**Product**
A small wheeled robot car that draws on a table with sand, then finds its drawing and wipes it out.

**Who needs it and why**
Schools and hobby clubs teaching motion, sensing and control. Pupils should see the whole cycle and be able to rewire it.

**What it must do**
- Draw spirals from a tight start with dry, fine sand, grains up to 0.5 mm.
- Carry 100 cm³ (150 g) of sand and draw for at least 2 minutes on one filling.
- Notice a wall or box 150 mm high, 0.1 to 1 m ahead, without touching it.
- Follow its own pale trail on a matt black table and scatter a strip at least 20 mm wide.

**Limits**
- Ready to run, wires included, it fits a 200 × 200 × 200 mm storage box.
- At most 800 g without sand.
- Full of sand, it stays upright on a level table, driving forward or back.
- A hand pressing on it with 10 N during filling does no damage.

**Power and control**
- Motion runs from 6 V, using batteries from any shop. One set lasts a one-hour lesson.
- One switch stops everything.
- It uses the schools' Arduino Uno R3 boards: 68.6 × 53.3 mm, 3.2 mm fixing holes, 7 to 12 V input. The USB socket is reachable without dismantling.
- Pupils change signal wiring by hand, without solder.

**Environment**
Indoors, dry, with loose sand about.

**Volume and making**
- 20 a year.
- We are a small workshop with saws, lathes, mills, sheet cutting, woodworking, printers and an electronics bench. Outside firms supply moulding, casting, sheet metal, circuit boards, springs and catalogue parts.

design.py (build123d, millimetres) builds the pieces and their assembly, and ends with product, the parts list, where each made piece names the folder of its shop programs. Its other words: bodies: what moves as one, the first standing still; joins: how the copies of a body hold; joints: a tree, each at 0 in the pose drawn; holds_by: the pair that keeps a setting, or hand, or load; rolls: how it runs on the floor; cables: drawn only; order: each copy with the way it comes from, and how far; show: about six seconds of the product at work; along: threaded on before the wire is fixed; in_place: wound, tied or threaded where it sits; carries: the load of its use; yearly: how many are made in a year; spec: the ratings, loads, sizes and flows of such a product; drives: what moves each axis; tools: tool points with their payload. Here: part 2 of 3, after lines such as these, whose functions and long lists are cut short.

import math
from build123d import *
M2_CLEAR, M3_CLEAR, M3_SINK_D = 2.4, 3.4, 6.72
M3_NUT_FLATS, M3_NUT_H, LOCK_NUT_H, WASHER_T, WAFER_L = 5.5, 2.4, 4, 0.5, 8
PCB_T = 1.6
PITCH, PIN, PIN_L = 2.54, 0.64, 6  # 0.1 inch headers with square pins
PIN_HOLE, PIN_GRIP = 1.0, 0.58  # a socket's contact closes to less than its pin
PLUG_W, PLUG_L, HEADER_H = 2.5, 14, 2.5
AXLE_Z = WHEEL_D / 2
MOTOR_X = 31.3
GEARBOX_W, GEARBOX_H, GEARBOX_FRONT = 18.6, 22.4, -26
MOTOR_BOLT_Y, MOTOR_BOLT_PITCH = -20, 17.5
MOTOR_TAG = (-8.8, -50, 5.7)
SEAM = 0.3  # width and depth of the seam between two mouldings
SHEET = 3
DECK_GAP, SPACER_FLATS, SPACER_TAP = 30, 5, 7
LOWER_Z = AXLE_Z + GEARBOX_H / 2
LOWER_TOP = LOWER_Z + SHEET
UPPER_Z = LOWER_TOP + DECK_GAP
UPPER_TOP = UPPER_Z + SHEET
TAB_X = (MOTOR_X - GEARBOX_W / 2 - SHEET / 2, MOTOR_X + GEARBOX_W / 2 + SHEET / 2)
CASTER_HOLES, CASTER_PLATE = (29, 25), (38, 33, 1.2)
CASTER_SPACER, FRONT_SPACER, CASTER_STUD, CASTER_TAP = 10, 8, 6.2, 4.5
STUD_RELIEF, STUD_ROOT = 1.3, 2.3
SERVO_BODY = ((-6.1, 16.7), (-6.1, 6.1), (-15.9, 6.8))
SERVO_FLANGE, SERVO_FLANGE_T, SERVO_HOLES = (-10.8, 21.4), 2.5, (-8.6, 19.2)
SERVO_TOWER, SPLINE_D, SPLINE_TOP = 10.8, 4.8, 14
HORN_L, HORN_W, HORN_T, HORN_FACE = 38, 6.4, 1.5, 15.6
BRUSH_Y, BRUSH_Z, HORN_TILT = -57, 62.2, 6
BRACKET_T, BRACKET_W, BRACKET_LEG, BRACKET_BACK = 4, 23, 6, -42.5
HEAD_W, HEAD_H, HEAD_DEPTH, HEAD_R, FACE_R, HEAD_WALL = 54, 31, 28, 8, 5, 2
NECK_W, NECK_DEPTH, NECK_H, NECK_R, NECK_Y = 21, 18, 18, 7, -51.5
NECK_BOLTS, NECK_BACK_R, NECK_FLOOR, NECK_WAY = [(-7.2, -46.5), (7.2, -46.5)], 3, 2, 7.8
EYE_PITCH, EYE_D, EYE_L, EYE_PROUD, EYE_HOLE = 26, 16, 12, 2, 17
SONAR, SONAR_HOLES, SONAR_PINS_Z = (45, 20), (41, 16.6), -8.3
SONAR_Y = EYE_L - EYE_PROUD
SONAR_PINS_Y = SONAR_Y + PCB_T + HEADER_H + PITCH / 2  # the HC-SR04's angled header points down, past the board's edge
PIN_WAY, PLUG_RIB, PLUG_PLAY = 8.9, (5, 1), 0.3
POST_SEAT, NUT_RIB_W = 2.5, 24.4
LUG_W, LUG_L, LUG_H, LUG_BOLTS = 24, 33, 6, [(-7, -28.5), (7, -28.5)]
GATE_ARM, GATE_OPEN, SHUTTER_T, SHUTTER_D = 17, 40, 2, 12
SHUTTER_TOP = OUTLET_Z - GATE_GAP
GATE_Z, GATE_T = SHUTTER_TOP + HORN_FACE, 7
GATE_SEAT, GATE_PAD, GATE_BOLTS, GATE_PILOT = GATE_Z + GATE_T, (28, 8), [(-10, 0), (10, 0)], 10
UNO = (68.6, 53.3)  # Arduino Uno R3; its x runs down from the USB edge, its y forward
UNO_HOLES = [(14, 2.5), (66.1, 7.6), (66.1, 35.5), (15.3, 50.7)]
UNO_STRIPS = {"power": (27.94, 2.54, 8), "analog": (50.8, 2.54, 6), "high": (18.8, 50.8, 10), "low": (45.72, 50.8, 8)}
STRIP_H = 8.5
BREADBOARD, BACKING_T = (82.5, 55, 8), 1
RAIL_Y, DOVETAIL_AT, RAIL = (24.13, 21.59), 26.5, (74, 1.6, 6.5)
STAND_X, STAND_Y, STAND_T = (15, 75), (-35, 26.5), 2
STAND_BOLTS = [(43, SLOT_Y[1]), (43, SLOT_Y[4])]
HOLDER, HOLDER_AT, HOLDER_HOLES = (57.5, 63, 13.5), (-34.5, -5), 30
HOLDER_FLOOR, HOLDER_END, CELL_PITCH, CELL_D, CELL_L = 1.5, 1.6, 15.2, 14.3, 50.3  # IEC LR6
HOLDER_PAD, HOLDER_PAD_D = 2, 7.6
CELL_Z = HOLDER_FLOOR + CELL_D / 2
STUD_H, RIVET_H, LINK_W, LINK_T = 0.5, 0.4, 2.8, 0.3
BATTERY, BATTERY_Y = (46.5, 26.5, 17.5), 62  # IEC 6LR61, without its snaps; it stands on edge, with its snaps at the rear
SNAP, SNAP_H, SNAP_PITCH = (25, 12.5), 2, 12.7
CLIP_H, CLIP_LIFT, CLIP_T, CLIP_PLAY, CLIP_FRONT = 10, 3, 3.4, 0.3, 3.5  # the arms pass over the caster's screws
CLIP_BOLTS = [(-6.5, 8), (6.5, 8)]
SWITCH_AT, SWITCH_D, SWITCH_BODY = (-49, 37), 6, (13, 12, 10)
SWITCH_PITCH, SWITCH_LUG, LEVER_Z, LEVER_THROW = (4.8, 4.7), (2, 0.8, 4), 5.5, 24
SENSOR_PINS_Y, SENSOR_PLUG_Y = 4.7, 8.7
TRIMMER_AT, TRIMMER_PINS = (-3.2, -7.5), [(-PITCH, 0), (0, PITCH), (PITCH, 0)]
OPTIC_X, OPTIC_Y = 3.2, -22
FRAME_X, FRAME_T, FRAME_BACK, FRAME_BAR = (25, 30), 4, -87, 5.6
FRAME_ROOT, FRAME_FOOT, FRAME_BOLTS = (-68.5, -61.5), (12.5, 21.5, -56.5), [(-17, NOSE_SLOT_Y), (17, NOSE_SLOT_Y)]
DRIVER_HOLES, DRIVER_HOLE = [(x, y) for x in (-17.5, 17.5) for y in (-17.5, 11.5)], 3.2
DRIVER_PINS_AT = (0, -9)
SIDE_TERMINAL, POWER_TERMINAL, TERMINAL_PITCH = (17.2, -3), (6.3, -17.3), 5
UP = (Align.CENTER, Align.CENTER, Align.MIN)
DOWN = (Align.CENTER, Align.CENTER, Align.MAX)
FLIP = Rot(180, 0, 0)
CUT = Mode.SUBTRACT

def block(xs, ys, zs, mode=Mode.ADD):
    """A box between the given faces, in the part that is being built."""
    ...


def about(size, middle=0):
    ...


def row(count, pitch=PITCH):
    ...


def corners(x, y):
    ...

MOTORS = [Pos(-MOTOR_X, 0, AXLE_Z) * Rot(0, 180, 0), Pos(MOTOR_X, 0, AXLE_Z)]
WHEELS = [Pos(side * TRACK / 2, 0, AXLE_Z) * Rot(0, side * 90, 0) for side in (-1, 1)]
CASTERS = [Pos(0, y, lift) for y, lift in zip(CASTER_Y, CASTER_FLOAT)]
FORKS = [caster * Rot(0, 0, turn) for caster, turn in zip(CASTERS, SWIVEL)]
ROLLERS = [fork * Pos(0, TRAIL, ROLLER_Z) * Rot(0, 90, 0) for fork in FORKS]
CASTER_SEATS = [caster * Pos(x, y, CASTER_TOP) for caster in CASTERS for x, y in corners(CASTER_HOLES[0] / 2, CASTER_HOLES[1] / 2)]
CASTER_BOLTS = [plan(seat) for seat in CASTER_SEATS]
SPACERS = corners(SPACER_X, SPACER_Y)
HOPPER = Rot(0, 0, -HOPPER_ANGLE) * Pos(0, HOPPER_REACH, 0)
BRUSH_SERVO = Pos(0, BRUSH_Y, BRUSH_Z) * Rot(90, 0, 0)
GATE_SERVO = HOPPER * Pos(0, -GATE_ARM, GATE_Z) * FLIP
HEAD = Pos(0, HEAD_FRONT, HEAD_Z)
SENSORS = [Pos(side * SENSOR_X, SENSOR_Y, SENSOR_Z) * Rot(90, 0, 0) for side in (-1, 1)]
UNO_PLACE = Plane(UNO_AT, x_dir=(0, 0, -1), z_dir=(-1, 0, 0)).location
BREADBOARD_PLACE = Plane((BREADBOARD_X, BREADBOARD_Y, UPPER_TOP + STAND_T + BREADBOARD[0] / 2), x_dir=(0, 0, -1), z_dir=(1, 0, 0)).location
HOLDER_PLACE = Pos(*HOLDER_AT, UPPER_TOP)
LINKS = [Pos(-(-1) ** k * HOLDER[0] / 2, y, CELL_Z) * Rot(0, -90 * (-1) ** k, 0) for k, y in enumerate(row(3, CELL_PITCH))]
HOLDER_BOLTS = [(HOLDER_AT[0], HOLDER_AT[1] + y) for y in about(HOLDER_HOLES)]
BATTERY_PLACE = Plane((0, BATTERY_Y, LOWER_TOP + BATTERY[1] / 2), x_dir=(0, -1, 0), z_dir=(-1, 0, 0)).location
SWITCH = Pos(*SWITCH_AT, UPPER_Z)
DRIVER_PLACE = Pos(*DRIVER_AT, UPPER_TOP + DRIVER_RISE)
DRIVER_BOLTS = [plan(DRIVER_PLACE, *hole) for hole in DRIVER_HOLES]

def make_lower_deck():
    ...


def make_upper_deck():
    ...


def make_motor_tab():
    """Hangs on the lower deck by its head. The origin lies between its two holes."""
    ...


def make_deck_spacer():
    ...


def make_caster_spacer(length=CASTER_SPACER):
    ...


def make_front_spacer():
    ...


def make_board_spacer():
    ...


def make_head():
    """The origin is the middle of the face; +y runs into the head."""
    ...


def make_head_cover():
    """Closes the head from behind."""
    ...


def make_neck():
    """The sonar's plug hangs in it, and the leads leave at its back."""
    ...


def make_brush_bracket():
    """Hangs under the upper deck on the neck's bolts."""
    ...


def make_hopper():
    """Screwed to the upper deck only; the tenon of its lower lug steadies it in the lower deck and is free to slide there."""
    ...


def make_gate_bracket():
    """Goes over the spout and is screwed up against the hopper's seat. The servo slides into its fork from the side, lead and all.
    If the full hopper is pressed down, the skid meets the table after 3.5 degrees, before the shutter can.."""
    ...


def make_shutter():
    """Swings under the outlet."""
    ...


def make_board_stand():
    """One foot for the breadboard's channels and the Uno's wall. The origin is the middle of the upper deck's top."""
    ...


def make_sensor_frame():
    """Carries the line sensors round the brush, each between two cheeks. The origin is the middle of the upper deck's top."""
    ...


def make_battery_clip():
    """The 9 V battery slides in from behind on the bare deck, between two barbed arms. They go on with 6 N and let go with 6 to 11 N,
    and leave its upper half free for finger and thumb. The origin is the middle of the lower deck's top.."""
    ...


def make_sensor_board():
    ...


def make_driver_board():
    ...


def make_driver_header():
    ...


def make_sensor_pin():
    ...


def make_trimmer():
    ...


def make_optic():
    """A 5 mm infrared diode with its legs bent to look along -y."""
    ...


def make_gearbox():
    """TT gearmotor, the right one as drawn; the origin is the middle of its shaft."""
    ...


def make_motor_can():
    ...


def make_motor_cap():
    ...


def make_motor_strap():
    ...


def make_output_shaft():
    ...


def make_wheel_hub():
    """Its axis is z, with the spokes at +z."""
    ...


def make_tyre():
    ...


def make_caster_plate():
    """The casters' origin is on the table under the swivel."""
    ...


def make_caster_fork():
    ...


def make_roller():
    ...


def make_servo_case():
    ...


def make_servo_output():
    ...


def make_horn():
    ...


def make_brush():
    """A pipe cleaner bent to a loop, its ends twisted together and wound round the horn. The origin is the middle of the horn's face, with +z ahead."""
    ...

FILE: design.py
# ======== Bought: sonar, its board in the head's coordinates
def make_sonar_board():
    back = SONAR_Y + PCB_T
    with BuildPart() as board:
        with BuildSketch(Plane.XZ.offset(-SONAR_Y)):
            Rectangle(*SONAR)
            with GridLocations(*SONAR_HOLES, 2, 2):
                Circle(1.1, mode=CUT)
        extrude(amount=-PCB_T)
        with BuildSketch(Plane.XZ.offset(-SONAR_Y)):  # crystal
            with Locations((0, 7)):
                SlotOverall(10, 3.6)
        extrude(amount=3.3)
        for x in (-13, 0, 13):  # chips
            block(about(4, x), (back, back + 1.5), about(9, 1))
        block(about(4 * PITCH), (back, back + HEADER_H), about(PITCH, SONAR_PINS_Z))
        for x in row(4):  # from the left: 5 V, trigger, echo, ground
            block(about(PIN, x), (back, SONAR_PINS_Y), about(PIN, SONAR_PINS_Z))
            block(about(PIN, x), about(PIN, SONAR_PINS_Y), (SONAR_PINS_Z + PIN / 2, -SONAR[1] / 2 - PIN_L))
    return board.part


def make_sonar_plug():
    """One housing for the four leads, with a rib that keys it. Its origin is the middle of its mouth, and its leads leave along +z.."""
    with BuildPart() as plug:
        Box(4 * PITCH, PLUG_W, PLUG_L, align=UP)
        block(about(PLUG_RIB[0]), (-PLUG_W / 2 - PLUG_RIB[1], 0), (0, PLUG_L))
        with GridLocations(PITCH, 0, 4, 1):
            Box(PIN_GRIP, PIN_GRIP, PIN_L + 0.5, align=UP, mode=CUT)
            Box(1.3, 1.3, 0.6, align=UP, mode=CUT)
    return plug.part


def make_sonar_can():
    with BuildPart() as can:
        Cylinder(EYE_D / 2, EYE_L, align=UP)
        fillet(can.edges().sort_by(Axis.Z)[-1], 0.6)
        with Locations((0, 0, EYE_L)):
            Hole(6.5, 4)
    return can.part


def make_sonar_cone():
    with BuildPart() as cone:
        with BuildSketch(Plane.XZ):
            Polygon((0, 0), (6.5, 0), (6.5, 3.2), (4.2, 3), (3.6, 2.8), (1, 1.2), (0, 1.8), align=None)
        revolve(axis=Axis.Z)
    return cone.part


# ======== Bought: Uno, with z = 0 under its board
def make_uno_board():
    with BuildPart() as board:
        with BuildSketch():
            Polygon((0, 0), (66, 0), (66, 2.5), (UNO[0], 5.1), (UNO[0], 37.9), (66, 40.4), (66, 51.8), (64.5, UNO[1]), (0, UNO[1]), align=None)
            with Locations(*UNO_HOLES):
                Circle(1.6, mode=CUT)
        extrude(amount=PCB_T)
        for x, y, long, wide, high in [(8, 17.5, 3.5, 6.5, 1.7), (20, 34.5, 5, 5, 1), (21.5, 3.8, 4.3, 2.6, 2), (4, 27.5, 3.2, 4.5, 1.2), (14, 23, 3, 3, 1), (41, 25, 3.2, 1.3, 1)]:
            block(about(long, x), about(wide, y), (PCB_T, PCB_T + high))
        for x, y, across, along in [(64.9, 28, 2, 3), (18, 45.5, 3, 2)]:  # programming headers
            with Locations((x, y, PCB_T)):
                Box(across * PITCH, along * PITCH, HEADER_H, align=UP)
                with GridLocations(PITCH, PITCH, across, along):
                    Box(PIN, PIN, HEADER_H + PIN_L, align=UP)
    return board.part


def make_usb_socket():
    with BuildPart() as socket:
        block((-6.3, 10), (32.1, 44.1), (0, 10.9))  # USB type B
        fillet(socket.edges().filter_by(Axis.X).group_by(Axis.Z)[-1], 0.5)
        with BuildSketch(Plane.YZ.offset(-6.3)):
            with Locations((38.1, 5.4)):
                Polygon((-4.2, -3.9), (4.2, -3.9), (4.2, 2.4), (2.7, 3.9), (-2.7, 3.9), (-4.2, 2.4), align=None)
                Rectangle(5.6, 3.2, mode=CUT)
        extrude(amount=8.5, mode=CUT)
        block(about(SEAM, 5.8), (32.1, 44.1), (10.9 - SEAM, 10.9), CUT)  # the seam of its rear shield
    return socket.part


def make_power_jack():
    with BuildPart() as jack:
        block((-1.8, 11), (3.2, 12.2), (0, 10.8))
        fillet(jack.edges().filter_by(Axis.X).group_by(Axis.Z)[-1], 4)
        block((-1.8, 1.7), (3.2, 12.2), (0, 10.9))
        with BuildSketch(Plane.YZ.offset(-1.8)):
            with Locations((7.7, 6.4)):
                Circle(3.15)
                Circle(1, mode=CUT)
        extrude(amount=9, mode=CUT)
    return jack.part


def make_socket_strip(ways):
    with BuildPart() as strip:
        block((-PITCH / 2, (ways - 0.5) * PITCH), about(PITCH - 0.04), (0, STRIP_H))
        with Locations(*[(k * PITCH, 0, STRIP_H) for k in range(ways)]):
            Box(PIN_GRIP, PIN_GRIP, PIN_L + 0.5, align=DOWN, mode=CUT)
            Box(1.3, 1.3, 0.6, align=DOWN, mode=CUT)
    return strip.part


def make_uno_chip():
    with BuildPart() as chip:
        block(about(35.6, 46.4), about(10, 16.4), (0, 3.5))
        block(about(34.6, 46.4), about(6.6, 16.4), (3.5, 7.5))
        with Locations((46.4, 16.4, 3.5)), GridLocations(PITCH, 0, 14, 1):
            Box(1.4, 7.9, 2.2, align=UP)
    return chip.part


def make_uno_capacitor():
    with BuildPart() as capacitor:
        Cylinder(3.15, 7.7, align=UP)
        fillet(capacitor.edges().sort_by(Axis.Z)[-1], 0.5)
        Box(6.6, 6.6, 1.2, align=UP)
    return capacitor.part


def make_uno_crystal():
    with BuildPart() as crystal:
        with BuildSketch():
            SlotOverall(11, 4.5)
        extrude(amount=3.5)
    return crystal.part


def make_uno_button():
    with BuildPart() as button:
        Box(6, 6, 2.4, align=UP)
        Cylinder(1.6, 3.6, align=UP)
    return button.part


# ======== Bought: breadboard; its x runs down, z out of its holes
RAILS = [side * y for side in (-1, 1) for y in RAIL_Y]
RAIL_HOLES = [(6 * group + k - 14) * PITCH for group in range(5) for k in range(5)]
# The plugs in the rails: front 5 V, front ground, rear 6 V, rear ground; each with its hole's number from the top
RAIL_PLUGS = {"5V sonar": (-RAIL_Y[0], 0), "5V Uno": (-RAIL_Y[0], 5), "5V left": (-RAIL_Y[0], 14), "5V right": (-RAIL_Y[0], 18),
              "GND sonar": (-RAIL_Y[1], 2), "GND link front": (-RAIL_Y[1], 3), "GND Uno": (-RAIL_Y[1], 10), "GND left": (-RAIL_Y[1], 16), "GND right": (-RAIL_Y[1], 20),
              "6V feed": (RAIL_Y[1], 15), "6V brush": (RAIL_Y[1], 17), "6V gate": (RAIL_Y[1], 19),
              "GND link rear": (RAIL_Y[0], 11), "GND feed": (RAIL_Y[0], 14), "GND brush": (RAIL_Y[0], 16), "GND gate": (RAIL_Y[0], 18)}


def make_breadboard():
    long, wide, thick = BREADBOARD
    with BuildPart() as board:
        Box(long, wide, thick, align=UP)
        for x in (-DOVETAIL_AT, DOVETAIL_AT):
            block(about(4, x), (-wide / 2 - 1.3, -wide / 2), (1.3, thick - 2.2))
        block(about(long - 4), about(3), (thick - 2.5, thick), CUT)
        field = [(x, side * (1.5 + k) * PITCH) for x in row(30) for side in (-1, 1) for k in range(5)]
        rails = [(x, y) for x in RAIL_HOLES for y in RAILS]
        with Locations(*[(x, y, thick) for x, y in field + rails]):
            Box(1.1, 1.1, 1.5, align=DOWN, mode=CUT)
        with Locations(*[(0, y) for y in RAILS]):
            Box(*RAIL, align=UP, mode=CUT)
    return board.part


def make_breadboard_rail():
    """The contact strip under one row of supply holes.."""
    with BuildPart() as rail:
        Box(*RAIL, align=UP)
        with Locations(*[(x, 0, RAIL[2]) for x in RAIL_HOLES]):
            Box(PIN_GRIP, PIN_GRIP, RAIL[2] - 1, align=DOWN, mode=CUT)
    return rail.part


def make_backing():
    with BuildPart() as pad:
        Box(*BREADBOARD[:2], BACKING_T, align=DOWN)
    return pad.part


def make_jumper_plug():
    with BuildPart() as plug:
        Box(PLUG_W, PLUG_W, PLUG_L, align=UP)
        Box(PIN, PIN, PIN_L, align=DOWN)
        with Locations((0, -PLUG_W / 2, 5)):
            Box(1.4, 0.8, 2.4, mode=CUT)  # window of the contact's latch
    return plug.part


def make_socket_plug():
    with BuildPart() as plug:
        Box(PLUG_W, PLUG_W, PLUG_L, align=UP)
        Box(PIN_GRIP, PIN_GRIP, PIN_L + 0.5, align=UP, mode=CUT)
        with Locations((0, PLUG_W / 2, 5)):
            Box(1.4, 0.8, 2.4, mode=CUT)  # window of the contact's latch
    return plug.part


# ======== Bought: supply
def make_cell_holder():
    long, wide, high = HOLDER
    inside = long / 2 - HOLDER_END
    with BuildPart() as holder:
        Box(long, wide, high, align=UP)
        fillet(holder.edges().filter_by(Axis.X).group_by(Axis.Z)[-1], 1)
        block(about(2 * inside), about(wide - 2.4), (HOLDER_FLOOR, high), CUT)
        block(about(22), about(wide), (7.5, high), CUT)  # finger notches
        with BuildSketch(Plane.YZ.offset(14), Plane.YZ.offset(-22)):  # beaded ribs that the cells snap past
            with Locations(*[(y, CELL_Z) for y in row(5, CELL_PITCH)]):
                Polygon((-0.3, -CELL_Z), (0.3, -CELL_Z), (0.3, 1.5), (0.8, 3.2), (0.3, 4.2), (-0.3, 4.2), (-0.8, 3.2), (-0.3, 1.5), align=None)
        extrude(amount=8)
        with Locations(*[(0, y, HOLDER_PAD) for y in about(HOLDER_HOLES)]):  # countersunk, so that the heads stay 0.6 clear of the cells
            Cylinder(HOLDER_PAD_D / 2, HOLDER_PAD, align=DOWN)
            CounterSinkHole(1.6, M3_SINK_D / 2, HOLDER_PAD, 90)
        with Locations(*[Pos(0, y, CELL_Z) * Rot(0, 90, 0) for y in row(4, CELL_PITCH)]):
            Cylinder(0.96, long, mode=CUT)  # the rivets swell in their holes
        with BuildSketch(*map(Plane, LINKS)):
            SlotCenterToCenter(CELL_PITCH, LINK_W, rotation=90)
        extrude(amount=-LINK_T, mode=CUT)
    return holder.part


def make_holder_stud():
    """A riveted contact; z = 0 is the end wall's inner face."""
    with BuildPart() as stud:
        Cylinder(2.5, STUD_H, align=UP)
        Cylinder(1, HOLDER_END, align=DOWN)
        with Locations((0, 0, -HOLDER_END)):
            Cylinder(1.8, RIVET_H, align=DOWN)
    return stud.part


def make_holder_spring():
    length = HOLDER[0] - 2 * HOLDER_END - STUD_H - CELL_L + 0.3
    with BuildPart() as spring:
        Cone(4.2, 2.6, length, align=UP)
        with Locations((0, 0, 0.6)):
            Cone(3.3, 2, length - 0.6, align=UP, mode=CUT)
        Cylinder(1, HOLDER_END, align=DOWN)
        with Locations((0, 0, -HOLDER_END)):
            Cylinder(1.8, RIVET_H, align=DOWN)
    return spring.part


def make_holder_link():
    """Joins two cells; it lies in the holder's end wall, under two rivets' heads."""
    with BuildPart() as link:
        with BuildSketch():
            SlotCenterToCenter(CELL_PITCH, LINK_W, rotation=90)
            with GridLocations(0, CELL_PITCH, 1, 2):
                Circle(1, mode=CUT)
        extrude(amount=-LINK_T)
    return link.part


def make_cell():
    with BuildPart() as cell:
        Cylinder(CELL_D / 2, CELL_L - 1.2, align=UP)
        chamfer(cell.edges().filter_by(GeomType.CIRCLE), 0.4)
        Cylinder(2.55, CELL_L, align=UP)
    return cell.part


def make_battery():
    """The origin is the middle of the end with the snaps."""
    with BuildPart() as battery:
        block((0, BATTERY[0]), about(BATTERY[1]), about(BATTERY[2]))
        fillet(battery.edges().filter_by(Axis.X), 1.2)
        with Locations(*[Pos(0, y, 0) * Rot(0, -90, 0) for y in row(2, SNAP_PITCH)]):
            Cylinder(3, SNAP_H, align=UP)
    return battery.part


def make_battery_snap():
    with BuildPart() as snap:
        with BuildSketch(Plane.YZ.offset(-0.5)):
            SlotOverall(*SNAP)
        extrude(amount=-5)
        with Locations(*[Pos(0, y, 0) * Rot(0, -90, 0) for y in row(2, SNAP_PITCH)]):
            Cylinder(3, SNAP_H, align=UP, mode=CUT)
    return snap.part


def make_switch():
    """Two-pole toggle switch."""
    with BuildPart() as switch:
        Box(*SWITCH_BODY, align=DOWN)
        Cylinder(SWITCH_D / 2, 8, align=UP)  # M6 x 0.75
        with Locations((0, 0, 8)):
            Hole(1.67, 8 - LEVER_Z + 1.65)
        with Locations((0, 0, -SWITCH_BODY[2])), GridLocations(*SWITCH_PITCH, 2, 3):
            Box(*SWITCH_LUG, align=DOWN)
    return switch.part


def make_switch_lever():
    with BuildPart() as lever:
        Sphere(1.62)
        Cone(1, 1.4, 11, align=UP)
        fillet(lever.edges().sort_by(Axis.Z)[-1], 1)
    return lever.part


def make_switch_nut():
    with BuildPart() as nut:
        with BuildSketch():
            RegularPolygon(4, 6, major_radius=False)
            Circle(SWITCH_D / 2, mode=CUT)
        extrude(amount=2)
    return nut.part


# ======== Bought: screws and nuts
def make_screw(d, length, tapping=False):
    """Pan head with a cross recess: ISO 7045, or a pointed screw for plastics."""
    head_d, head_h = (1.9 * d, 0.83 * d) if tapping else ({2: 4, 3: 5.6}[d], 0.8 * d)
    tip, point = (0.1 * d, 0.8 * d) if tapping else (0.38 * d, 0.12 * d)
    with BuildPart() as screw:
        with BuildSketch(Plane.XZ) as section:
            Polygon((0, -length), (tip, -length), (d / 2, point - length), (d / 2, 0), (head_d / 2, 0), (head_d / 2, head_h), (0, head_h), align=None)
            fillet(section.vertices().group_by(Axis.Y)[-1].sort_by(Axis.X)[-1], 0.55 * head_h)
        revolve(axis=Axis.Z)
        with BuildSketch(Plane.XY.offset(head_h)):
            Rectangle(0.9 * d, 0.22 * d)
            Rectangle(0.22 * d, 0.9 * d)
        extrude(amount=-0.6 * head_h, mode=CUT)
    return screw.part


def make_wafer_screw():
    """M3 with a head flat enough to lie between the lower deck and a motor.."""
    with BuildPart() as screw:
        Cylinder(3, 0.8, align=UP)
        Cylinder(1.5, WAFER_L, align=DOWN)
        chamfer(screw.edges().sort_by(Axis.Z)[0], 0.35)
        chamfer(screw.edges().sort_by(Axis.Z)[-1], 0.3)
        with BuildSketch(Plane.XY.offset(0.8)):
            RegularPolygon(0.75, 6, major_radius=False)
        extrude(amount=-2, mode=CUT)
    return screw.part


def make_countersunk_screw(length):
    """ISO 10642 M3."""
    with BuildPart() as screw:
        with BuildSketch(Plane.XZ):
            Polygon((0, -length), (1.15, -length), (1.5, 0.35 - length), (1.5, 1.5 - M3_SINK_D / 2), (M3_SINK_D / 2, 0), (0, 0), align=None)
        revolve(axis=Axis.Z)
        with BuildSketch():
            RegularPolygon(1, 6, major_radius=False)
        extrude(amount=-1.2, mode=CUT)
    return screw.part


def make_nut():
    with BuildPart() as nut:
        with BuildSketch():
            RegularPolygon(M3_NUT_FLATS / 2, 6, major_radius=False)
            Circle(1.5, mode=CUT)
        extrude(amount=M3_NUT_H)
        with BuildSketch(Plane.XZ):
            Polygon((0, 0), (2.7, 0), (3.3, 0.35), (3.3, M3_NUT_H - 0.35), (2.7, M3_NUT_H), (0, M3_NUT_H), align=None)
        revolve(axis=Axis.Z, mode=Mode.INTERSECT)
    return nut.part


def make_lock_nut():
    with BuildPart() as nut:
        add(make_nut())
        with BuildSketch(Plane.XY.offset(M3_NUT_H)):
            Circle(2.65)
            Circle(1.5, mode=CUT)
        extrude(amount=LOCK_NUT_H - M3_NUT_H)
        fillet(nut.edges().group_by(Axis.Z)[-1].sort_by(SortBy.RADIUS)[-1], 0.6)
    return nut.part


def make_washer():
    with BuildPart() as washer:
        Cylinder(3.5, WASHER_T, align=UP)
        Cylinder(1.6, WASHER_T, align=UP, mode=CUT)
    return washer.part


# ======== Where the small pieces stand
def uno_pin(strip, number):
    u, v, _ = UNO_STRIPS[strip]
    return UNO_PLACE * Pos(u + number * PITCH, v, PCB_T + STRIP_H)


UNO_PLUGS = {**{f"D{13 - k}": uno_pin("high", 4 + k) for k in range(6)}, **{f"D{7 - k}": uno_pin("low", k) for k in range(6)},
             **{name: uno_pin("power", 4 + k) for k, name in enumerate(["5V", "GND", "GND 9V", "VIN"])}}
PLUGS = {**UNO_PLUGS, **{name: BREADBOARD_PLACE * Pos(RAIL_HOLES[k], y, BREADBOARD[2]) for name, (y, k) in RAIL_PLUGS.items()}}
UNO_TOP = UNO_PLACE * Pos(0, 0, PCB_T)
DRIVER_TOP = DRIVER_PLACE * Pos(0, 0, PCB_T)
DRIVER_PLUGS = [DRIVER_TOP * Pos(*DRIVER_PINS_AT, HEADER_H) * Pos(x, 0, 0) for x in row(6)]
SONAR_PLUG = HEAD * Pos(0, SONAR_PINS_Y, -SONAR[1] / 2) * FLIP
SENSOR_PLUGS = [place * Pos(-x, SENSOR_PLUG_Y, PCB_T + PITCH / 2) * Rot(-90, 0, 0) * Rot(0, 0, 180) for place in SENSORS for x in row(3)]
EYES = [HEAD * Pos(x, SONAR_Y, 0) * Rot(90, 0, 0) for x in row(2, EYE_PITCH)]
HORNS = [BRUSH_SERVO * Rot(0, 0, HORN_TILT), GATE_SERVO]
MOTOR_BOLTS = [Pos(side * MOTOR_X, MOTOR_BOLT_Y, AXLE_Z + z) * Rot(0, side * 90, 0) for side in (-1, 1) for z in row(2, MOTOR_BOLT_PITCH)]
# Each bay's z runs from the spring to the stud; the cells lie head to tail
BAYS = [HOLDER_PLACE * Pos(0, y, CELL_Z) * Rot(0, 90 * (-1) ** k, 0) for k, y in enumerate(row(4, CELL_PITCH))]
BAY_END = HOLDER[0] / 2 - HOLDER_END
CELLS_PLUS, CELLS_MINUS = (end * Pos(0, 0, HOLDER[0] / 2 + RIVET_H) for end in (BAYS[0], BAYS[3] * FLIP))
# The switch's lugs: 9 V pole and 6 V pole, each with its rear lug (in) and its middle lug (out)
LUGS = [[SWITCH * Pos(side * SWITCH_PITCH[0] / 2, y, -SWITCH_BODY[2] - SWITCH_LUG[2]) * FLIP for y in (SWITCH_PITCH[1], 0)] for side in (1, -1)]
LEVER = SWITCH * Pos(0, 0, LEVER_Z) * Rot(LEVER_THROW / 2, 0, 0)

if __name__ == "__main__":
    tab = make_motor_tab()
    deck_spacer, caster_spacer, front_spacer, board_spacer = make_deck_spacer(), make_caster_spacer(), make_front_spacer(), make_board_spacer()
    gearbox, can, cap, strap, shaft, hub, tyre = make_gearbox(), make_motor_can(), make_motor_cap(), make_motor_strap(), make_output_shaft(), make_wheel_hub(), make_tyre()
    plate, fork, roller, case, output, horn = make_caster_plate(), make_caster_fork(), make_roller(), make_servo_case(), make_servo_output(), make_horn()
    sensor, pin, trimmer, optic, eye, cone = make_sensor_board(), make_sensor_pin(), make_trimmer(), make_optic(), make_sonar_can(), make_sonar_cone()
    strip_8, capacitor, plug, socket = make_socket_strip(8), make_uno_capacitor(), make_jumper_plug(), make_socket_plug()
    stud, spring, link, cell, nut = make_holder_stud(), make_holder_spring(), make_holder_link(), make_cell(), make_nut()
    m3x6, m3x8, m3x10, m3x12, m3x16, m3x30 = (make_screw(3, length) for length in (6, 8, 10, 12, 16, 30))
    t2x8, t2x10, t29x9, t29x16 = (make_screw(d, length, True) for d, length in [(2, 8), (2, 10), (2.9, 9.5), (2.9, 16)])
    sunk_10, sunk_12 = make_countersunk_screw(10), make_countersunk_screw(12)
    wafer, lock_nut, washer, rail = make_wafer_screw(), make_lock_nut(), make_washer(), make_breadboard_rail()
    assembly = Compound(children=[
        Pos(0, 0, LOWER_Z) * make_lower_deck(),  # Lower deck-1
        Pos(0, 0, UPPER_Z) * make_upper_deck(),  # Upper deck-1
        *[Pos(*at, LOWER_TOP) * deck_spacer for at in SPACERS],  # Deck spacer
        *[Pos(*at, LOWER_Z) * FLIP * wafer for at in SPACERS],  # Spacer screw
        *[Pos(*at, UPPER_TOP) * m3x8 for at in SPACERS],  # Deck screw
        *[Pos(side * x - SHEET / 2, MOTOR_BOLT_Y, AXLE_Z) * Plane.YZ.location * tab for side in (-1, 1) for x in TAB_X],  # Motor tab
        *[place * gearbox for place in MOTORS],  # Gearbox
        *[place * can for place in MOTORS],  # Motor can
        *[place * cap for place in MOTORS],  # Motor cap
        *[place * strap for place in MOTORS],  # Motor strap
        *[place * shaft for place in MOTORS],  # Output shaft
        *[place * Pos(0, 0, GEARBOX_W / 2 + SHEET) * m3x30 for place in MOTOR_BOLTS],  # Motor screw
        *[place * Pos(0, 0, -GEARBOX_W / 2 - SHEET) * FLIP * Rot(0, 0, 90) * lock_nut for place in MOTOR_BOLTS],  # Motor nut
        *[place * hub for place in WHEELS],  # Wheel hub
        *[place * tyre for place in WHEELS],  # Tyre
        *[place * plate for place in CASTERS],  # Caster plate
        *[place * fork for place in FORKS],  # Caster fork
        *[place * roller for place in ROLLERS],  # Roller
        *[seat * front_spacer for seat in CASTER_SEATS[:4]],  # Front spacer
        *[seat * caster_spacer for seat in CASTER_SEATS[4:]],  # Caster spacer
        *[seat * Pos(0, 0, -CASTER_PLATE[2]) * FLIP * lock_nut for seat in CASTER_SEATS],  # Caster nut
        *[Pos(*at, LOWER_TOP) * m3x6 for at in CASTER_BOLTS],  # Caster screw
        Pos(0, 0, UPPER_TOP) * make_sensor_frame(),  # Sensor frame-1
        *[Pos(*at, UPPER_TOP + FRAME_T) * m3x12 for at in FRAME_BOLTS],  # Frame screw
        *[Pos(*at, UPPER_Z - WASHER_T) * FLIP * nut for at in FRAME_BOLTS],  # Frame nut
        *[place * sensor for place in SENSORS],  # Line sensor board
        *[place * Pos(-x, SENSOR_PINS_Y, PCB_T) * pin for place in SENSORS for x in row(3)],  # Sensor pin
        *[place * Pos(*TRIMMER_AT, PCB_T) * trimmer for place in SENSORS],  # Trimmer
        *[place * Pos(OPTIC_X, OPTIC_Y, PCB_T) * optic for place in SENSORS],  # Infrared emitter
        *[place * Pos(-OPTIC_X, OPTIC_Y, PCB_T) * optic for place in SENSORS],  # Photodiode
        *[place * Pos(0, 0, PCB_T) * t2x8 for place in SENSORS],  # Sensor screw
        Pos(0, 0, LOWER_TOP) * make_battery_clip(),  # Battery clip-1
        *[Pos(*at, LOWER_TOP + CLIP_H) * m3x16 for at in CLIP_BOLTS],  # Clip screw
        *[Pos(*at, LOWER_Z) * FLIP * Rot(0, 0, 90) * nut for at in CLIP_BOLTS],  # Clip nut
        BATTERY_PLACE * make_battery(),  # Battery-1
        BATTERY_PLACE * make_battery_snap(),  # Battery snap-1
        Pos(0, BRUSH_Y, BRUSH_Z) * make_brush_bracket(),  # Brush bracket-1
        *[place * case for place in (BRUSH_SERVO, GATE_SERVO)],  # Servo case
        *[place * output for place in HORNS],  # Servo output
        *[place * horn for place in HORNS],  # Horn
        *[place * Pos(x, 0, SERVO_FLANGE_T) * t2x8 for place in (BRUSH_SERVO, GATE_SERVO) for x in SERVO_HOLES],  # Servo screw
        BRUSH_SERVO * Pos(0, 0, HORN_FACE) * make_screw(2, 6),  # Horn screw-1
        BRUSH_SERVO * Pos(0, 0, HORN_FACE) * make_brush(),  # Brush-1
        Pos(0, NECK_Y, UPPER_TOP) * make_neck(),  # Neck-1
        HEAD * make_head(),  # Head-1
        HEAD * Pos(0, HEAD_DEPTH, 0) * make_head_cover(),  # Head cover-1
        *[Pos(*at, UPPER_Z - BRACKET_T) * FLIP * m3x30 for at in NECK_BOLTS],  # Neck screw
        *[Pos(*at, UPPER_TOP + NECK_H + HEAD_WALL) * Rot(0, 0, 90) * nut for at in NECK_BOLTS],  # Neck nut
        HEAD * make_sonar_board(),  # Sonar board-1
        SONAR_PLUG * make_sonar_plug(),  # Sonar plug-1
        *[place * eye for place in EYES],  # Sonar can
        *[place * Pos(0, 0, EYE_L - 4) * cone for place in EYES],  # Sonar cone
        *[HEAD * Pos(x, SONAR_Y + PCB_T + POST_SEAT, z) * Rot(-90, 0, 0) * t2x10 for x, z in corners(SONAR_HOLES[0] / 2, SONAR_HOLES[1] / 2)],  # Head screw
        HOPPER * make_hopper(),  # Hopper-1
        *[HOPPER * Pos(*at, UPPER_TOP + LUG_H) * sunk_12 for at in LUG_BOLTS],  # Hopper screw
        *[HOPPER * Pos(*at, UPPER_Z) * FLIP * nut for at in LUG_BOLTS],  # Hopper nut
        HOPPER * Pos(0, 0, GATE_Z) * make_gate_bracket(),  # Gate bracket-1
        *[HOPPER * Pos(*at, GATE_Z) * FLIP * t29x16 for at in GATE_BOLTS],  # Gate screw
        HOPPER * Pos(0, -GATE_ARM, SHUTTER_TOP) * make_shutter(),  # Shutter-1
        GATE_SERVO * Pos(0, 0, HORN_FACE + SHUTTER_T) * make_screw(2, 8),  # Shutter screw-1
        Pos(0, 0, UPPER_TOP) * make_board_stand(),  # Board stand-1
        *[Pos(*at, UPPER_TOP + STAND_T) * m3x10 for at in STAND_BOLTS],  # Stand screw
        *[Pos(*at, UPPER_Z) * FLIP * washer for at in STAND_BOLTS + HOLDER_BOLTS + FRAME_BOLTS],  # Slot washer
        *[Pos(*at, UPPER_Z - WASHER_T) * FLIP * nut for at in STAND_BOLTS],  # Stand nut
        UNO_PLACE * make_uno_board(),  # Uno board-1
        UNO_TOP * make_usb_socket(),  # Uno USB socket-1
        UNO_TOP * make_power_jack(),  # Uno jack-1
        UNO_TOP * Pos(*UNO_STRIPS["analog"][:2]) * make_socket_strip(6),  # Uno short strip-1
        *[UNO_TOP * Pos(*UNO_STRIPS[name][:2]) * strip_8 for name in ("low", "power")],  # Uno strip
        UNO_TOP * Pos(*UNO_STRIPS["high"][:2]) * make_socket_strip(10),  # Uno long strip-1
        UNO_TOP * make_uno_chip(),  # Uno chip-1
        *[UNO_TOP * Pos(u, 9.3) * capacitor for u in (17.8, 24.8)],  # Uno capacitor
        UNO_TOP * Pos(22, 26.5) * make_uno_crystal(),  # Uno crystal-1
        UNO_TOP * Pos(5.5, 49.5) * make_uno_button(),  # Uno button-1
        *[UNO_TOP * Pos(*at) * t29x9 for at in UNO_HOLES[:3]],  # Uno screw
        BREADBOARD_PLACE * make_breadboard(),  # Breadboard-1
        *[BREADBOARD_PLACE * Pos(0, y) * rail for y in RAILS],  # Breadboard rail
        BREADBOARD_PLACE * make_backing(),  # Breadboard backing-1
        *[place * plug for place in PLUGS.values()],  # Jumper plug
        *[place * socket for place in SENSOR_PLUGS + DRIVER_PLUGS],  # Jumper socket
        HOLDER_PLACE * make_cell_holder(),  # Cell holder-1
        *[bay * Pos(0, 0, -BAY_END) * spring for bay in BAYS],  # Holder spring
        *[bay * Pos(0, 0, BAY_END) * FLIP * stud for bay in BAYS],  # Holder stud
        *[HOLDER_PLACE * place * link for place in LINKS],  # Holder link
        *[bay * Pos(0, 0, BAY_END - STUD_H - CELL_L) * cell for bay in BAYS],  # Cell
        *[Pos(*at, UPPER_TOP + HOLDER_PAD) * sunk_10 for at in HOLDER_BOLTS],  # Holder screw
        *[Pos(*at, UPPER_Z - WASHER_T) * FLIP * nut for at in HOLDER_BOLTS],  # Holder nut
        SWITCH * make_switch(),  # Switch-1
        LEVER * make_switch_lever(),  # Switch lever-1
        Pos(*SWITCH_AT, UPPER_TOP) * make_switch_nut(),  # Switch nut-1
        DRIVER_PLACE * make_driver_board(),  # Driver board-1
        DRIVER_TOP * Pos(*DRIVER_PINS_AT) * make_driver_header(),  # Driver header-1
        *[Pos(*at, UPPER_TOP) * board_spacer for at in DRIVER_BOLTS],  # Board spacer
        *[DRIVER_TOP * Pos(*at) * m3x12 for at in DRIVER_HOLES],  # Driver screw
        *[Pos(*at, UPPER_Z) * FLIP * nut for at in DRIVER_BOLTS],  # Driver nut
    ])


# ======== Wires
def origin(place):
    return [round(v, 3) for v in place.position]


def heading(place, x=0, y=0, z=1):
    return [round(v, 5) for v in (place * Pos(x, y, z)).position - place.position]

def lead(colour, start, points, end, d=1.3):
    """A wire from one terminal to another; each terminal's z points out along the wire."""
    spots = [start.position, *map(Vector, points), end.position]
    ways = [((b - a).normalized() + (c - b).normalized()).normalized() for a, b, c in zip(spots, spots[1:], spots[2:])]
    ways = [Vector(heading(start)), *ways, -Vector(heading(end))]
    return {"d": d, "finish": f"{colour} plastic", "through": [["chassis", [round(v, 2) for v in spot], [round(v, 3) for v in way]] for spot, way in zip(spots, ways)]}


def toward(place, way):
    return Plane(place.position, z_dir=way).location


def ribbon(points, k):
    """The way of a ribbon's k-th wire."""
    return [(x + k, y, z + k) for x, y, z in points]


def mirrored(points, side):
    return [(side * x, y, z) for x, y, z in points]


END = {name: place * Pos(0, 0, PLUG_L) for name, place in PLUGS.items()}
DRIVER_IN = [place * Pos(0, 0, PLUG_L) for place in DRIVER_PLUGS]  # BIN1, BIN2, fault, sleep, AIN2, AIN1
SONAR_IN = [SONAR_PLUG * Pos(x, 0, PLUG_L) for x in row(4)]  # 5 V, trigger, echo, GND
SENSOR_IN = [[place * Pos(0, 0, PLUG_L) for place in SENSOR_PLUGS[k:k + 3]] for k in (0, 3)]  # 5 V, GND, out
SERVO_IN = [[place * Pos(SERVO_BODY[0][0], y, -12) * Rot(0, -90, 0) for y in row(3, 1.3)] for place in (BRUSH_SERVO, GATE_SERVO)]  # GND, 6 V, pulse
SUPPLY = [DRIVER_TOP * Pos(POWER_TERMINAL[0] + x, POWER_TERMINAL[1] - 3.8, 3.7) * Rot(90, 0, 0) for x in row(2, TERMINAL_PITCH)]  # GND, 6 V
# The side terminals from the front. Left: 9 V in, 9 V out and the motor. Right: the servos' GND and 6 V, and the motor
POLES = {side: [DRIVER_TOP * Pos(side * (SIDE_TERMINAL[0] + 3.8), SIDE_TERMINAL[1] + y, 3.7) * Rot(0, side * 90, 0) for y in row(4, TERMINAL_PITCH)] for side in (-1, 1)}
TAGS = {side: [toward(Pos(side * (MOTOR_X + MOTOR_TAG[0]), MOTOR_TAG[1], AXLE_Z + z * MOTOR_TAG[2]), (-0.3 * side, 1, 0.2)) for z in (-1, 1)] for side in (-1, 1)}
SNAP_OUT = [BATTERY_PLACE * Pos(-3, y, SNAP[1] / 2) for y in (0.8, -0.8)]  # minus, plus
RED, DARK, BROWN, ORANGE, LEMON, GREEN, TEAL, PURPLE, GREY, PALE, TAN = "#c8323c", "#1c1c1c", "#6a3a2a", "#e07a28", "#dcc83c", "#5f8f6c", "#2a8088", "#6e4a82", "#77756f", "#e6e6e2", "#a08c58"
RIBBON_LOOP = [(-20, -24, 123), (-30, -17, 134), (-37, -9, 144), (-38, -1, 150), (-31, 7, 151), (-20, 16, 144), (-9, 27, 130)]
# The line sensors' leads pass over their frame, clear of the brush; the outermost comes first
SENSOR_WAYS = [[(16, -96, 81.5), (26, -92, 87), (39, -78, 86)], [(14, -95, 84.5), (24.5, -90, 89), (36, -77, 87.5)], [(12, -94, 87), (23, -88, 91), (33, -76, 88.5)]]

# Supplies, both cut by the two-pole switch, which is also the stop. The three resettable fuses lie on the driver board, and all grounds are common:
#   6 V, four AA cells > switch > driver, and from there
#     0.75 A fuse > 220 uF > DRV8411, which works from 1.65 V > both motors: 0.5 A running, 0.8 A each at most; both stalled draw 1.6 A, which trips the fuse;
#     0.75 A fuse > 330 uF > rear rail > both servos: 0.2 A running, 0.65 A with one stalled. They move in turn, and the wheels start on a ramp.
#   9 V battery, 0.13 A > switch > 0.2 A fuse > Uno VIN.
#   5 V, the Uno's regulator, 0.08 A: front rail > sonar and both line sensors.
# Left motor: bridge B (D6 speed, D7 direction). Right motor: bridge A (D11 speed, D10 direction). D8 reads the driver's fault, D9 wakes it. No brakes, encoders or fans.
# Brush servo D3, gate servo D2, sonar D13 (trigger) and D12 (echo), left line sensor D5, right line sensor D4.
CABLES = [
    # Supply
    lead(RED, CELLS_PLUS, [(0.5, -23, 87), (0.5, -13.5, 86), (-3, -4, 78), (-11, 5, 70), (-29, 22, 69), (-39, 32, 57), (-47, 38, 53), (-50.5, 41, 55.5)], LUGS[1][0], 1.5),
    lead(RED, LUGS[1][1], [(-49, 34.5, 56.5), (-43, 29, 56), (-32.5, 27, 66.5), (-22, 20, 69.5), (-8, 8, 71), (0, 5, 77), (4, 13, 85)], SUPPLY[1], 1.5),
    lead(DARK, CELLS_MINUS, [], SUPPLY[0], 1.5),
    lead(RED, SNAP_OUT[1], [(-17, 66, 59.5), (-30, 68, 57), (-42, 61, 53), (-46, 49, 52.5), (-46.6, 42.5, 57)], LUGS[0][0]),
    lead(LEMON, LUGS[0][1], [(-43, 36, 55.5), (-35.5, 35, 57.5), (-36.5, 33, 69.5), (-36.5, 31.5, 79), (-35, 34, 86.5), (-28, 38, 88.5)], POLES[-1][0]),
    lead(LEMON, POLES[-1][1], [(-30, 42.5, 91), (-37, 36, 99.5), (-31, 29, 106), (-15, 23, 105.5)], END["VIN"]),
    lead(ORANGE, SNAP_OUT[0], [(-17, 66, 61.2), (-30, 68, 58.7), (-41, 60, 56), (-40.5, 47, 60), (-39.5, 36, 69), (-38.5, 30.5, 78), (-42, 30, 100), (-39, 30, 109), (-30, 28, 113), (-17, 23, 109)], END["GND 9V"]),
    lead(RED, POLES[1][1], [(27.5, 42, 91), (34, 35.5, 99), (58.5, 32, 106), (81, 30.5, 111), (82.5, 22, 112.5)], END["6V feed"], 1.5),
    lead(DARK, POLES[1][0], [(26.5, 37.5, 91.5), (32, 33.5, 102), (58, 33, 109.5), (80.5, 33, 115.5), (83, 25.5, 117)], END["GND feed"], 1.5),
    lead(DARK, END["GND link front"], [(84, -22, 147), (80.5, -14, 132.5), (79.5, 0, 121.5), (85, 12, 122), (83, 19, 125)], END["GND link rear"]),
    lead(PALE, END["5V"], [(-2, 22, 118), (0, 25, 127), (9, 28, 135), (22, 31, 141), (52, 33, 144), (78, 22, 139), (85.5, 0, 135.5), (86.5, -15.5, 127.5), (85.5, -23.5, 128.5)], END["5V Uno"]),
    lead(LEMON, END["GND"], [(-4, 23, 116), (-1, 27, 125), (9, 30, 133), (22, 32, 139), (52, 34, 142), (78, 24, 137), (83, 2, 136), (84, -14, 132), (82, -23, 129)], END["GND Uno"]),
    # Driver and motors
    lead(TEAL, END["D6"], [(-9, -25, 107), (-21, -19, 124), (-34, -14, 129), (-43, -8, 132), (-44, 0, 138), (-36, 8, 141), (-22, 21, 133), (-8.5, 37, 113)], DRIVER_IN[0]),
    *[lead(colour, END[f"D{7 + k}"], [(-8, -26.5, 109 + 2.3 * k), *ribbon(RIBBON_LOOP, k), (-4.5 + PITCH * k, 37.5, 113)], DRIVER_IN[k + 1]) for k, colour in enumerate([LEMON, ORANGE, RED, BROWN, PALE])],
    *[wire for side in (-1, 1) for wire in [
        lead(DARK, TAGS[side][0], mirrored([(20.5, -41.5, 28.5), (20.5, -38, 36.5), (21, -41, 46), (22.5, -38.5, 59), (25, -25.5, 70), (25, 8.5, 73), (24, 25, 71.5), (27, 31, 78.5), (27.5, 36, 83.5), (27.5, 44, 85)], side), POLES[side][2], 1.5),
        lead(RED, TAGS[side][1], mirrored([(21.5, -44.5, 41), (22.5, -41.5, 47.5), (25, -39, 59), (27, -26, 70), (27.5, 8, 72), (28, 25, 72.5), (29.5, 30.5, 77), (30, 36, 84), (30, 45, 88), (26.5, 52, 88.5)], side), POLES[side][3], 1.5)]],
    # Sonar
    lead(RED, SONAR_IN[0], [(-2.8, -49, 84), (-2.6, -42, 84.5), (1, -36.5, 91), (9, -35.5, 98), (22, -36, 99.5), (38, -35.5, 96.5), (54, -38.5, 104), (70, -36.5, 112.5), (78, -34, 124), (82, -31, 141), (83.5, -28, 151.5)], END["5V sonar"]),
    lead(BROWN, SONAR_IN[3], [(2.8, -49, 84), (2.8, -42, 84), (6, -34.5, 89), (11.5, -33.5, 97.5), (21.5, -33.5, 101.5), (38, -34, 99.5), (54, -35.5, 105.5), (69, -36, 114), (77, -33, 124), (81, -29.5, 139), (83, -26.5, 148.5)], END["GND sonar"]),
    lead(PURPLE, SONAR_IN[1], [(-1, -49, 84), (-1, -41, 83.5), (-3.5, -34, 88), (-5, -33.5, 100), (-5, -32, 115.5), (-2, -29, 120.5)], END["D13"]),
    lead(GREY, SONAR_IN[2], [(1, -49, 84), (1, -42, 86), (-5, -38.5, 92), (-19, -40, 92.5), (-31, -40, 90.5), (-40, -39.5, 95), (-39.5, -38, 106.5), (-27, -34, 112.5), (-11, -28, 117)], END["D12"]),
    # Line sensors
    lead(PALE, SENSOR_IN[0][0], [*mirrored(SENSOR_WAYS[2], -1), (-35.5, -63, 77.5), (-35.5, -54, 73.5), (-37.5, -47, 72), (-40.5, -41, 77), (-36, -41.5, 86.5), (-24.5, -39, 90.5), (-7, -40, 92.5), (17.5, -36, 92.5), (32, -38.5, 92), (52, -42, 91.5), (74.5, -43, 85.5), (86, -38, 88), (93, -32, 96), (88, -28, 108), (83, -27.6, 116)], END["5V left"], 1),
    lead(GREEN, SENSOR_IN[0][1], [*mirrored(SENSOR_WAYS[1], -1), (-38.5, -62, 77.5), (-38, -51.5, 73), (-40.5, -44.5, 72), (-43, -40.5, 78), (-47, -44.5, 84), (-44.5, -49, 87), (-35, -49.5, 87.5), (-20, -42.5, 89.5), (-6, -41, 91), (17, -40.5, 88), (31, -38.5, 87.5), (48.5, -40, 88.5), (64, -42, 85), (80.5, -38, 83.5), (86.5, -32, 87.5), (85, -27, 102), (82, -25, 107.5)], END["GND left"], 1),
    lead(TAN, SENSOR_IN[0][2], [*mirrored(SENSOR_WAYS[0], -1), (-42, -60.5, 78), (-42.5, -49, 72), (-42.5, -44.5, 73), (-42.5, -41, 79.5), (-50, -38.5, 87), (-56.5, -45, 87), (-52, -52, 86), (-42.5, -48.5, 85), (-27.5, -41, 91.5), (-11, -39, 94.5), (-4, -33, 98.5), (-0.5, -29, 100.5)], END["D5"], 1),
    lead(PURPLE, SENSOR_IN[1][0], [*SENSOR_WAYS[0], (38, -62, 77.5), (32.5, -54.5, 73), (25, -46, 69.5), (18, -39.5, 72), (16.5, -38.5, 78), (20, -38, 86), (31, -40, 90), (48, -43, 89), (60, -44, 85), (75, -43, 78), (82, -40, 80), (85, -34, 90), (83, -29, 101)], END["5V right"], 1),
    lead(GREY, SENSOR_IN[1][1], [*SENSOR_WAYS[1], (36.5, -63, 77), (31, -56, 74), (24.5, -47.5, 71.5), (20, -41, 73.5), (19.5, -39.5, 79), (23, -40.5, 84), (32, -40, 87), (48, -39, 93), (62, -39, 93), (77.5, -37, 86.5), (84, -30, 88.5), (82, -26, 95.5)], END["GND right"], 1),
    lead(TAN, SENSOR_IN[1][2], [*SENSOR_WAYS[2], (33, -64.5, 77), (27.5, -58, 74.5), (24.5, -49, 73.5), (17, -43, 72.5), (14, -39, 78.5), (10, -36.5, 85), (2, -32.5, 89), (-3, -30, 94), (0, -27.5, 97.5)], END["D4"], 1),
    # Servos
    lead(BROWN, SERVO_IN[0][0], [(-15, -44.5, 63), (-19.5, -41, 70), (-19, -39, 78), (-13, -38.5, 86), (0, -38, 89), (14, -35.5, 95), (36, -35.5, 103), (50, -36.5, 102), (64, -38.5, 95), (80, -37, 88), (87.5, -25, 90.5), (86.5, 1, 101), (84.5, 13, 109.5), (82, 19, 110.5)], END["GND brush"]),
    lead(ORANGE, SERVO_IN[0][1], [(-14, -44.5, 64.5), (-17.5, -41.5, 70.5), (-17, -39.5, 78), (-11.5, -40, 85), (2, -39.5, 88), (15, -38, 95.5), (36, -38, 101.5), (49, -39, 98), (62, -41, 92), (79, -40, 85), (88, -34, 89), (88, -13.5, 99), (87, 8.5, 105), (83, 17, 107.5)], END["6V brush"]),
    lead(LEMON, SERVO_IN[0][2], [(-12.5, -44, 66), (-15.5, -41, 71), (-15, -39, 78), (-10, -38.5, 83), (-3, -36.5, 86), (-1.5, -31, 92), (1.5, -27.5, 95)], END["D3"]),
    lead(BROWN, SERVO_IN[1][0], [(35, 68.5, 42.5), (28.5, 68, 54.5), (27, 62, 68), (25, 47, 71.5), (28, 35, 71), (33, 31, 77), (39, 31, 87), (58, 32, 98), (80, 32, 105.5), (82.5, 25, 105.5)], END["GND gate"]),
    lead(RED, SERVO_IN[1][1], [(33.5, 71, 41.5), (31, 69.5, 55), (28.5, 63, 68), (27, 47.5, 70), (29.5, 35, 69.5), (35, 31, 77), (41, 31, 86), (59.5, 31.5, 97), (79.5, 30.5, 103.5), (82.5, 23, 103)], END["6V gate"]),
    lead(ORANGE, SERVO_IN[1][2], [(32, 70.5, 43), (28.5, 70.5, 55.5), (26, 63, 68.5), (21, 45, 70), (13, 20, 71), (8, 5, 73.5), (5.5, -2.5, 81), (0, -13.5, 90), (-3, -20.5, 93), (-1, -24.5, 93.7)], END["D2"]),
]


# ======== The product
def made(folder, material, finish):
    return {"folder": folder, "material": material, "finish": finish}


def bought(name, finish, grams, material=None, **more):
    return {"bought": name, "finish": finish, "grams": grams, **({"material": material} if material else {}), **more}


def copies(piece, *numbers):
    """Copies 1 to n of a piece, or first to last."""
    first, last = numbers if len(numbers) == 2 else (1, numbers[0])
    return [f"{piece}-{k}" for k in range(first, last + 1)]


def put(names, way=None, travel=30):
    step = {"put": [names] if isinstance(names, str) else names}
    return {**step, "from": list(way), "travel": travel} if way else step


BLUE, BLACK, WHITE, YELLOW = "#3a86d4 plastic", "#18181a plastic", "#eeece6 plastic", "#dcc414 plastic"
GEARMOTOR, WHEEL = "TT gear motor 48:1, 3 to 6 V, 200 rpm, 0.15 A", "TT wheel 65 x 26 with rubber tyre"
CASTER, SERVO = "swivel caster 25 mm with four-hole plate", "9 g micro servo 4.8 to 6 V, 0.2 N m"
UNO_R3, HC_SR04 = "Arduino Uno R3 controller module, 7 to 12 V, 0.4 W", "HC-SR04 ultrasonic sensor module 5 V 15 mA"
TOGGLE = "toggle switch MTS-202, two poles, 3 A"
CELL_HOLDER, HALF_BREADBOARD = "battery holder 4 x AA, 6 V, with leads", "solderless breadboard, 400 points"
ABOVE, BELOW, AHEAD, BEHIND, LEFT, RIGHT = (0, 0, 1), (0, 0, -1), (0, -1, 0), (0, 1, 0), (-1, 0, 0), (1, 0, 0)
UNO_PARTS = ["Uno board-1", "Uno USB socket-1", "Uno jack-1", "Uno short strip-1", *copies("Uno strip", 2), "Uno long strip-1", "Uno chip-1", *copies("Uno capacitor", 2), "Uno crystal-1", "Uno button-1"]
PLUG_NAMES = {name: f"Jumper plug-{k}" for k, name in enumerate(PLUGS, 1)}
PLUG_SOCKETS = ["Uno long strip-1"] * 6 + ["Uno strip-1"] * 6 + ["Uno strip-2"] * 4 + [f"Breadboard rail-{RAILS.index(y) + 1}" for y, _ in RAIL_PLUGS.values()]
SIDES, ENDS = list(enumerate(["left", "right"], 1)), list(enumerate(["front", "rear"], 1))

product = {
    "name": "Whimsy Artist sand-drawing robot",
    "yearly": 20,
    "pieces": {
        "Lower deck": made("lower_deck", "acrylic", "clear"),
        "Upper deck": made("upper_deck", "acrylic", "clear"),
        "Motor tab": made("motor_tab", "acrylic", "clear"),
        "Deck spacer": {**made("deck_spacer", "brass C360", "brass"), "threads": [
            {"male": False, "d": 3, "pitch": 0.5, "from": [0, 0, z], "to": [0, 0, abs(z - SPACER_TAP)]} for z in (0, DECK_GAP)]},
        **{name: {**made(folder, "brass C360", "brass"), "threads": [
            {"male": False, "d": 3, "pitch": 0.5, "from": [0, 0, length], "to": [0, 0, length - CASTER_TAP]},
            {"male": True, "d": 3, "pitch": 0.5, "from": [0, 0, -STUD_RELIEF], "to": [0, 0, -CASTER_STUD]}]}
           for name, folder, length in [("Caster spacer", "caster_spacer", CASTER_SPACER), ("Front spacer", "front_spacer", FRONT_SPACER)]},
        "Board spacer": made("board_spacer", "acetal (POM)", WHITE),
        "Head": made("head", "PLA", BLUE),
        "Head cover": made("head_cover", "PLA", BLUE),
        "Neck": made("neck", "PLA", BLUE),
        "Hopper": made("hopper", "PLA", BLUE),
        "Gate bracket": made("gate_bracket", "PETG", BLACK),
        "Shutter": made("shutter", "PETG", BLACK),
        "Brush bracket": made("brush_bracket", "PETG", BLACK),
        "Battery clip": made("battery_clip", "PETG", "clear"),
        "Sensor frame": made("sensor_frame", "PETG", BLACK),
        "Board stand": made("board_stand", "PLA", WHITE),
        "Line sensor board": made("line_sensor_board", "FR4", "#1f5f9e plastic"),
        "Driver board": made("driver_board", "FR4", "#b8282a plastic"),
        "Gearbox": bought(GEARMOTOR, YELLOW, 11, "ABS"),
        "Motor can": bought(GEARMOTOR, "zinc steel", 15),
        "Motor cap": bought(GEARMOTOR, BLACK, 2, "PA6"),
        "Motor strap": bought(GEARMOTOR, "#8d9aa0 plastic", 0.5, "PVC"),
        "Output shaft": bought(GEARMOTOR, WHITE, 1.5, "acetal (POM)"),
        "Wheel hub": bought(WHEEL, YELLOW, 13, "ABS"),
        "Tyre": bought(WHEEL, "black rubber", 17, "rubber"),
        "Caster plate": bought(CASTER, "zinc steel", 13),
        "Caster fork": bought(CASTER, "zinc steel", 12),
        "Roller": bought(CASTER, "#cfd2cc plastic", 5, "PP"),
        "Servo case": bought(SERVO, "#14161f plastic", 8.5, "ABS"),
        "Servo output": bought(SERVO, WHITE, 0.5, "acetal (POM)", threads=[{"male": False, "d": 2, "pitch": 0.4, "from": [0, 0, SPLINE_TOP], "to": [0, 0, SPLINE_TOP - 5.5]}]),
        "Horn": bought("two-armed servo horn, 20 teeth", WHITE, 0.5, "PA6"),
        "Brush": bought("pipe cleaner 9 x 300, chenille on wire", "#dcdcd6 felt", 1.5, "felt"),
        "Sonar board": bought(HC_SR04, "#1f5f9e plastic", 4.5, "FR4"),
        "Sonar can": bought(HC_SR04, "aluminium", 1.5),
        "Sonar cone": bought(HC_SR04, "#2b2926 plastic", 0.5),
        "Uno board": bought(UNO_R3, "#14616c plastic", 12, "FR4"),
        "Uno USB socket": bought(UNO_R3, "stainless steel 304", 3.2),
        "Uno jack": bought(UNO_R3, BLACK, 1.4),
        "Uno short strip": bought(UNO_R3, BLACK, 0.5),
        "Uno strip": bought(UNO_R3, BLACK, 0.7),
        "Uno long strip": bought(UNO_R3, BLACK, 0.9),
        "Uno chip": bought(UNO_R3, BLACK, 3.8),
        "Uno capacitor": bought(UNO_R3, "aluminium", 0.4),
        "Uno crystal": bought(UNO_R3, "stainless steel 304", 0.5),
        "Uno button": bought(UNO_R3, WHITE, 0.2),
        "Breadboard": bought(HALF_BREADBOARD, "#e2ddcc plastic", 32, "ABS"),
        "Breadboard rail": bought(HALF_BREADBOARD, "nickel", 1, "nickel silver"),
        "Breadboard backing": bought(HALF_BREADBOARD, "#c6c08a plastic", 2, "foam"),
        "Jumper plug": bought("jumper connector 2.54 mm, male crimp terminal", BLACK, 0.15),
        "Jumper socket": bought("jumper connector 2.54 mm, female crimp terminal", BLACK, 0.15),
        "Sonar plug": bought("crimp connector housing 2.54 mm, 4 female terminals, polarised", BLACK, 0.6),
        "Sensor pin": bought("break-away header connector 2.54 mm, one angled pin", BLACK, 0.07),
        "Driver header": bought("pin header connector 2.54 mm, 6 ways", BLACK, 0.4),
        "Trimmer": bought("trimmer 3362P 10k", "#1c74c8 plastic", 0.5),
        "Infrared emitter": bought("infrared LED 5 mm 940 nm 20 mA", "clear", 0.3),
        "Photodiode": bought("infrared photodiode 5 mm", BLACK, 0.3),
        "Cell holder": bought(CELL_HOLDER, BLACK, 12, "PP"),
        "Holder spring": bought(CELL_HOLDER, "nickel", 0.3, "spring steel", flexible=True),
        "Holder stud": bought(CELL_HOLDER, "nickel", 0.15),
        "Holder link": bought(CELL_HOLDER, "nickel", 0.05),
        "Cell": {"bought": "CELL AA", "finish": "#3f6fd0 plastic", "grams": 23},
        "Battery": bought("alkaline battery 9 V 6LR61, 550 mAh", "copper", 45),
        "Battery snap": bought("snap connector for a 9 V battery, with leads", BLACK, 2),
        "Switch": bought(TOGGLE, "nickel", 4.5, threads=[{"male": True, "d": SWITCH_D, "pitch": 0.75, "from": [0, 0, 0], "to": [0, 0, 8]}]),
        "Switch lever": bought(TOGGLE, "nickel", 0.5),
        "Switch nut": bought("panel nut M6 x 0.75, 8 across flats", "nickel", 0.4, threads=[{"male": False, "d": SWITCH_D, "pitch": 0.75, "from": [0, 0, 0], "to": [0, 0, 2]}]),
        **{f"{name} screw": {"bought": size} for size, names in {
            "ISO7045 M2x6": ["Horn"], "ISO7045 M2x8": ["Shutter"], "ISO7045 M3x6": ["Caster"], "ISO7045 M3x8": ["Deck"], "ISO7045 M3x10": ["Stand"],
            "ISO7045 M3x12": ["Frame", "Driver"], "ISO7045 M3x16": ["Clip"], "ISO7045 M3x30": ["Motor", "Neck"], "ISO10642 M3x10": ["Holder"], "ISO10642 M3x12": ["Hopper"],
            "TAPPING 2x8": ["Servo"], "TAPPING 2x10": ["Head"], "TAPPING 2.9x9.5": ["Uno"], "TAPPING 2.9x16": ["Gate"]}.items() for name in names},
        "Spacer screw": bought("wafer head screw M3 x 8, hexagon socket", "zinc steel", 0.5, threads=[{"male": True, "d": 3, "pitch": 0.5, "from": [0, 0, 0], "to": [0, 0, -WAFER_L]}]),
        "Sensor screw": {"bought": "TAPPING 2x8", "finish": "blackened steel"},
        **{f"{name} nut": {"bought": "ISO4032 M3"} for name in ["Frame", "Clip", "Neck", "Stand", "Holder", "Driver", "Hopper"]},
        **{f"{name} nut": {"bought": "ISO10511 M3"} for name in ["Motor", "Caster"]},
        "Slot washer": {"bought": "ISO7089 M3"},
    },
    "bodies": {
        "chassis": ["Lower deck-1"],
        **{f"{side} wheel": [f"Output shaft-{k}", f"Wheel hub-{k}", f"Tyre-{k}"] for k, side in SIDES},
        **{f"{end} fork": [f"Caster fork-{k}"] for k, end in ENDS},
        **{f"{end} roller": [f"Roller-{k}"] for k, end in ENDS},
        "brush": ["Servo output-1", "Horn-1", "Horn screw-1", "Brush-1"],
        "gate": ["Servo output-2", "Horn-2", "Shutter-1", "Shutter screw-1"],
        "lever": ["Switch lever-1"],
    },
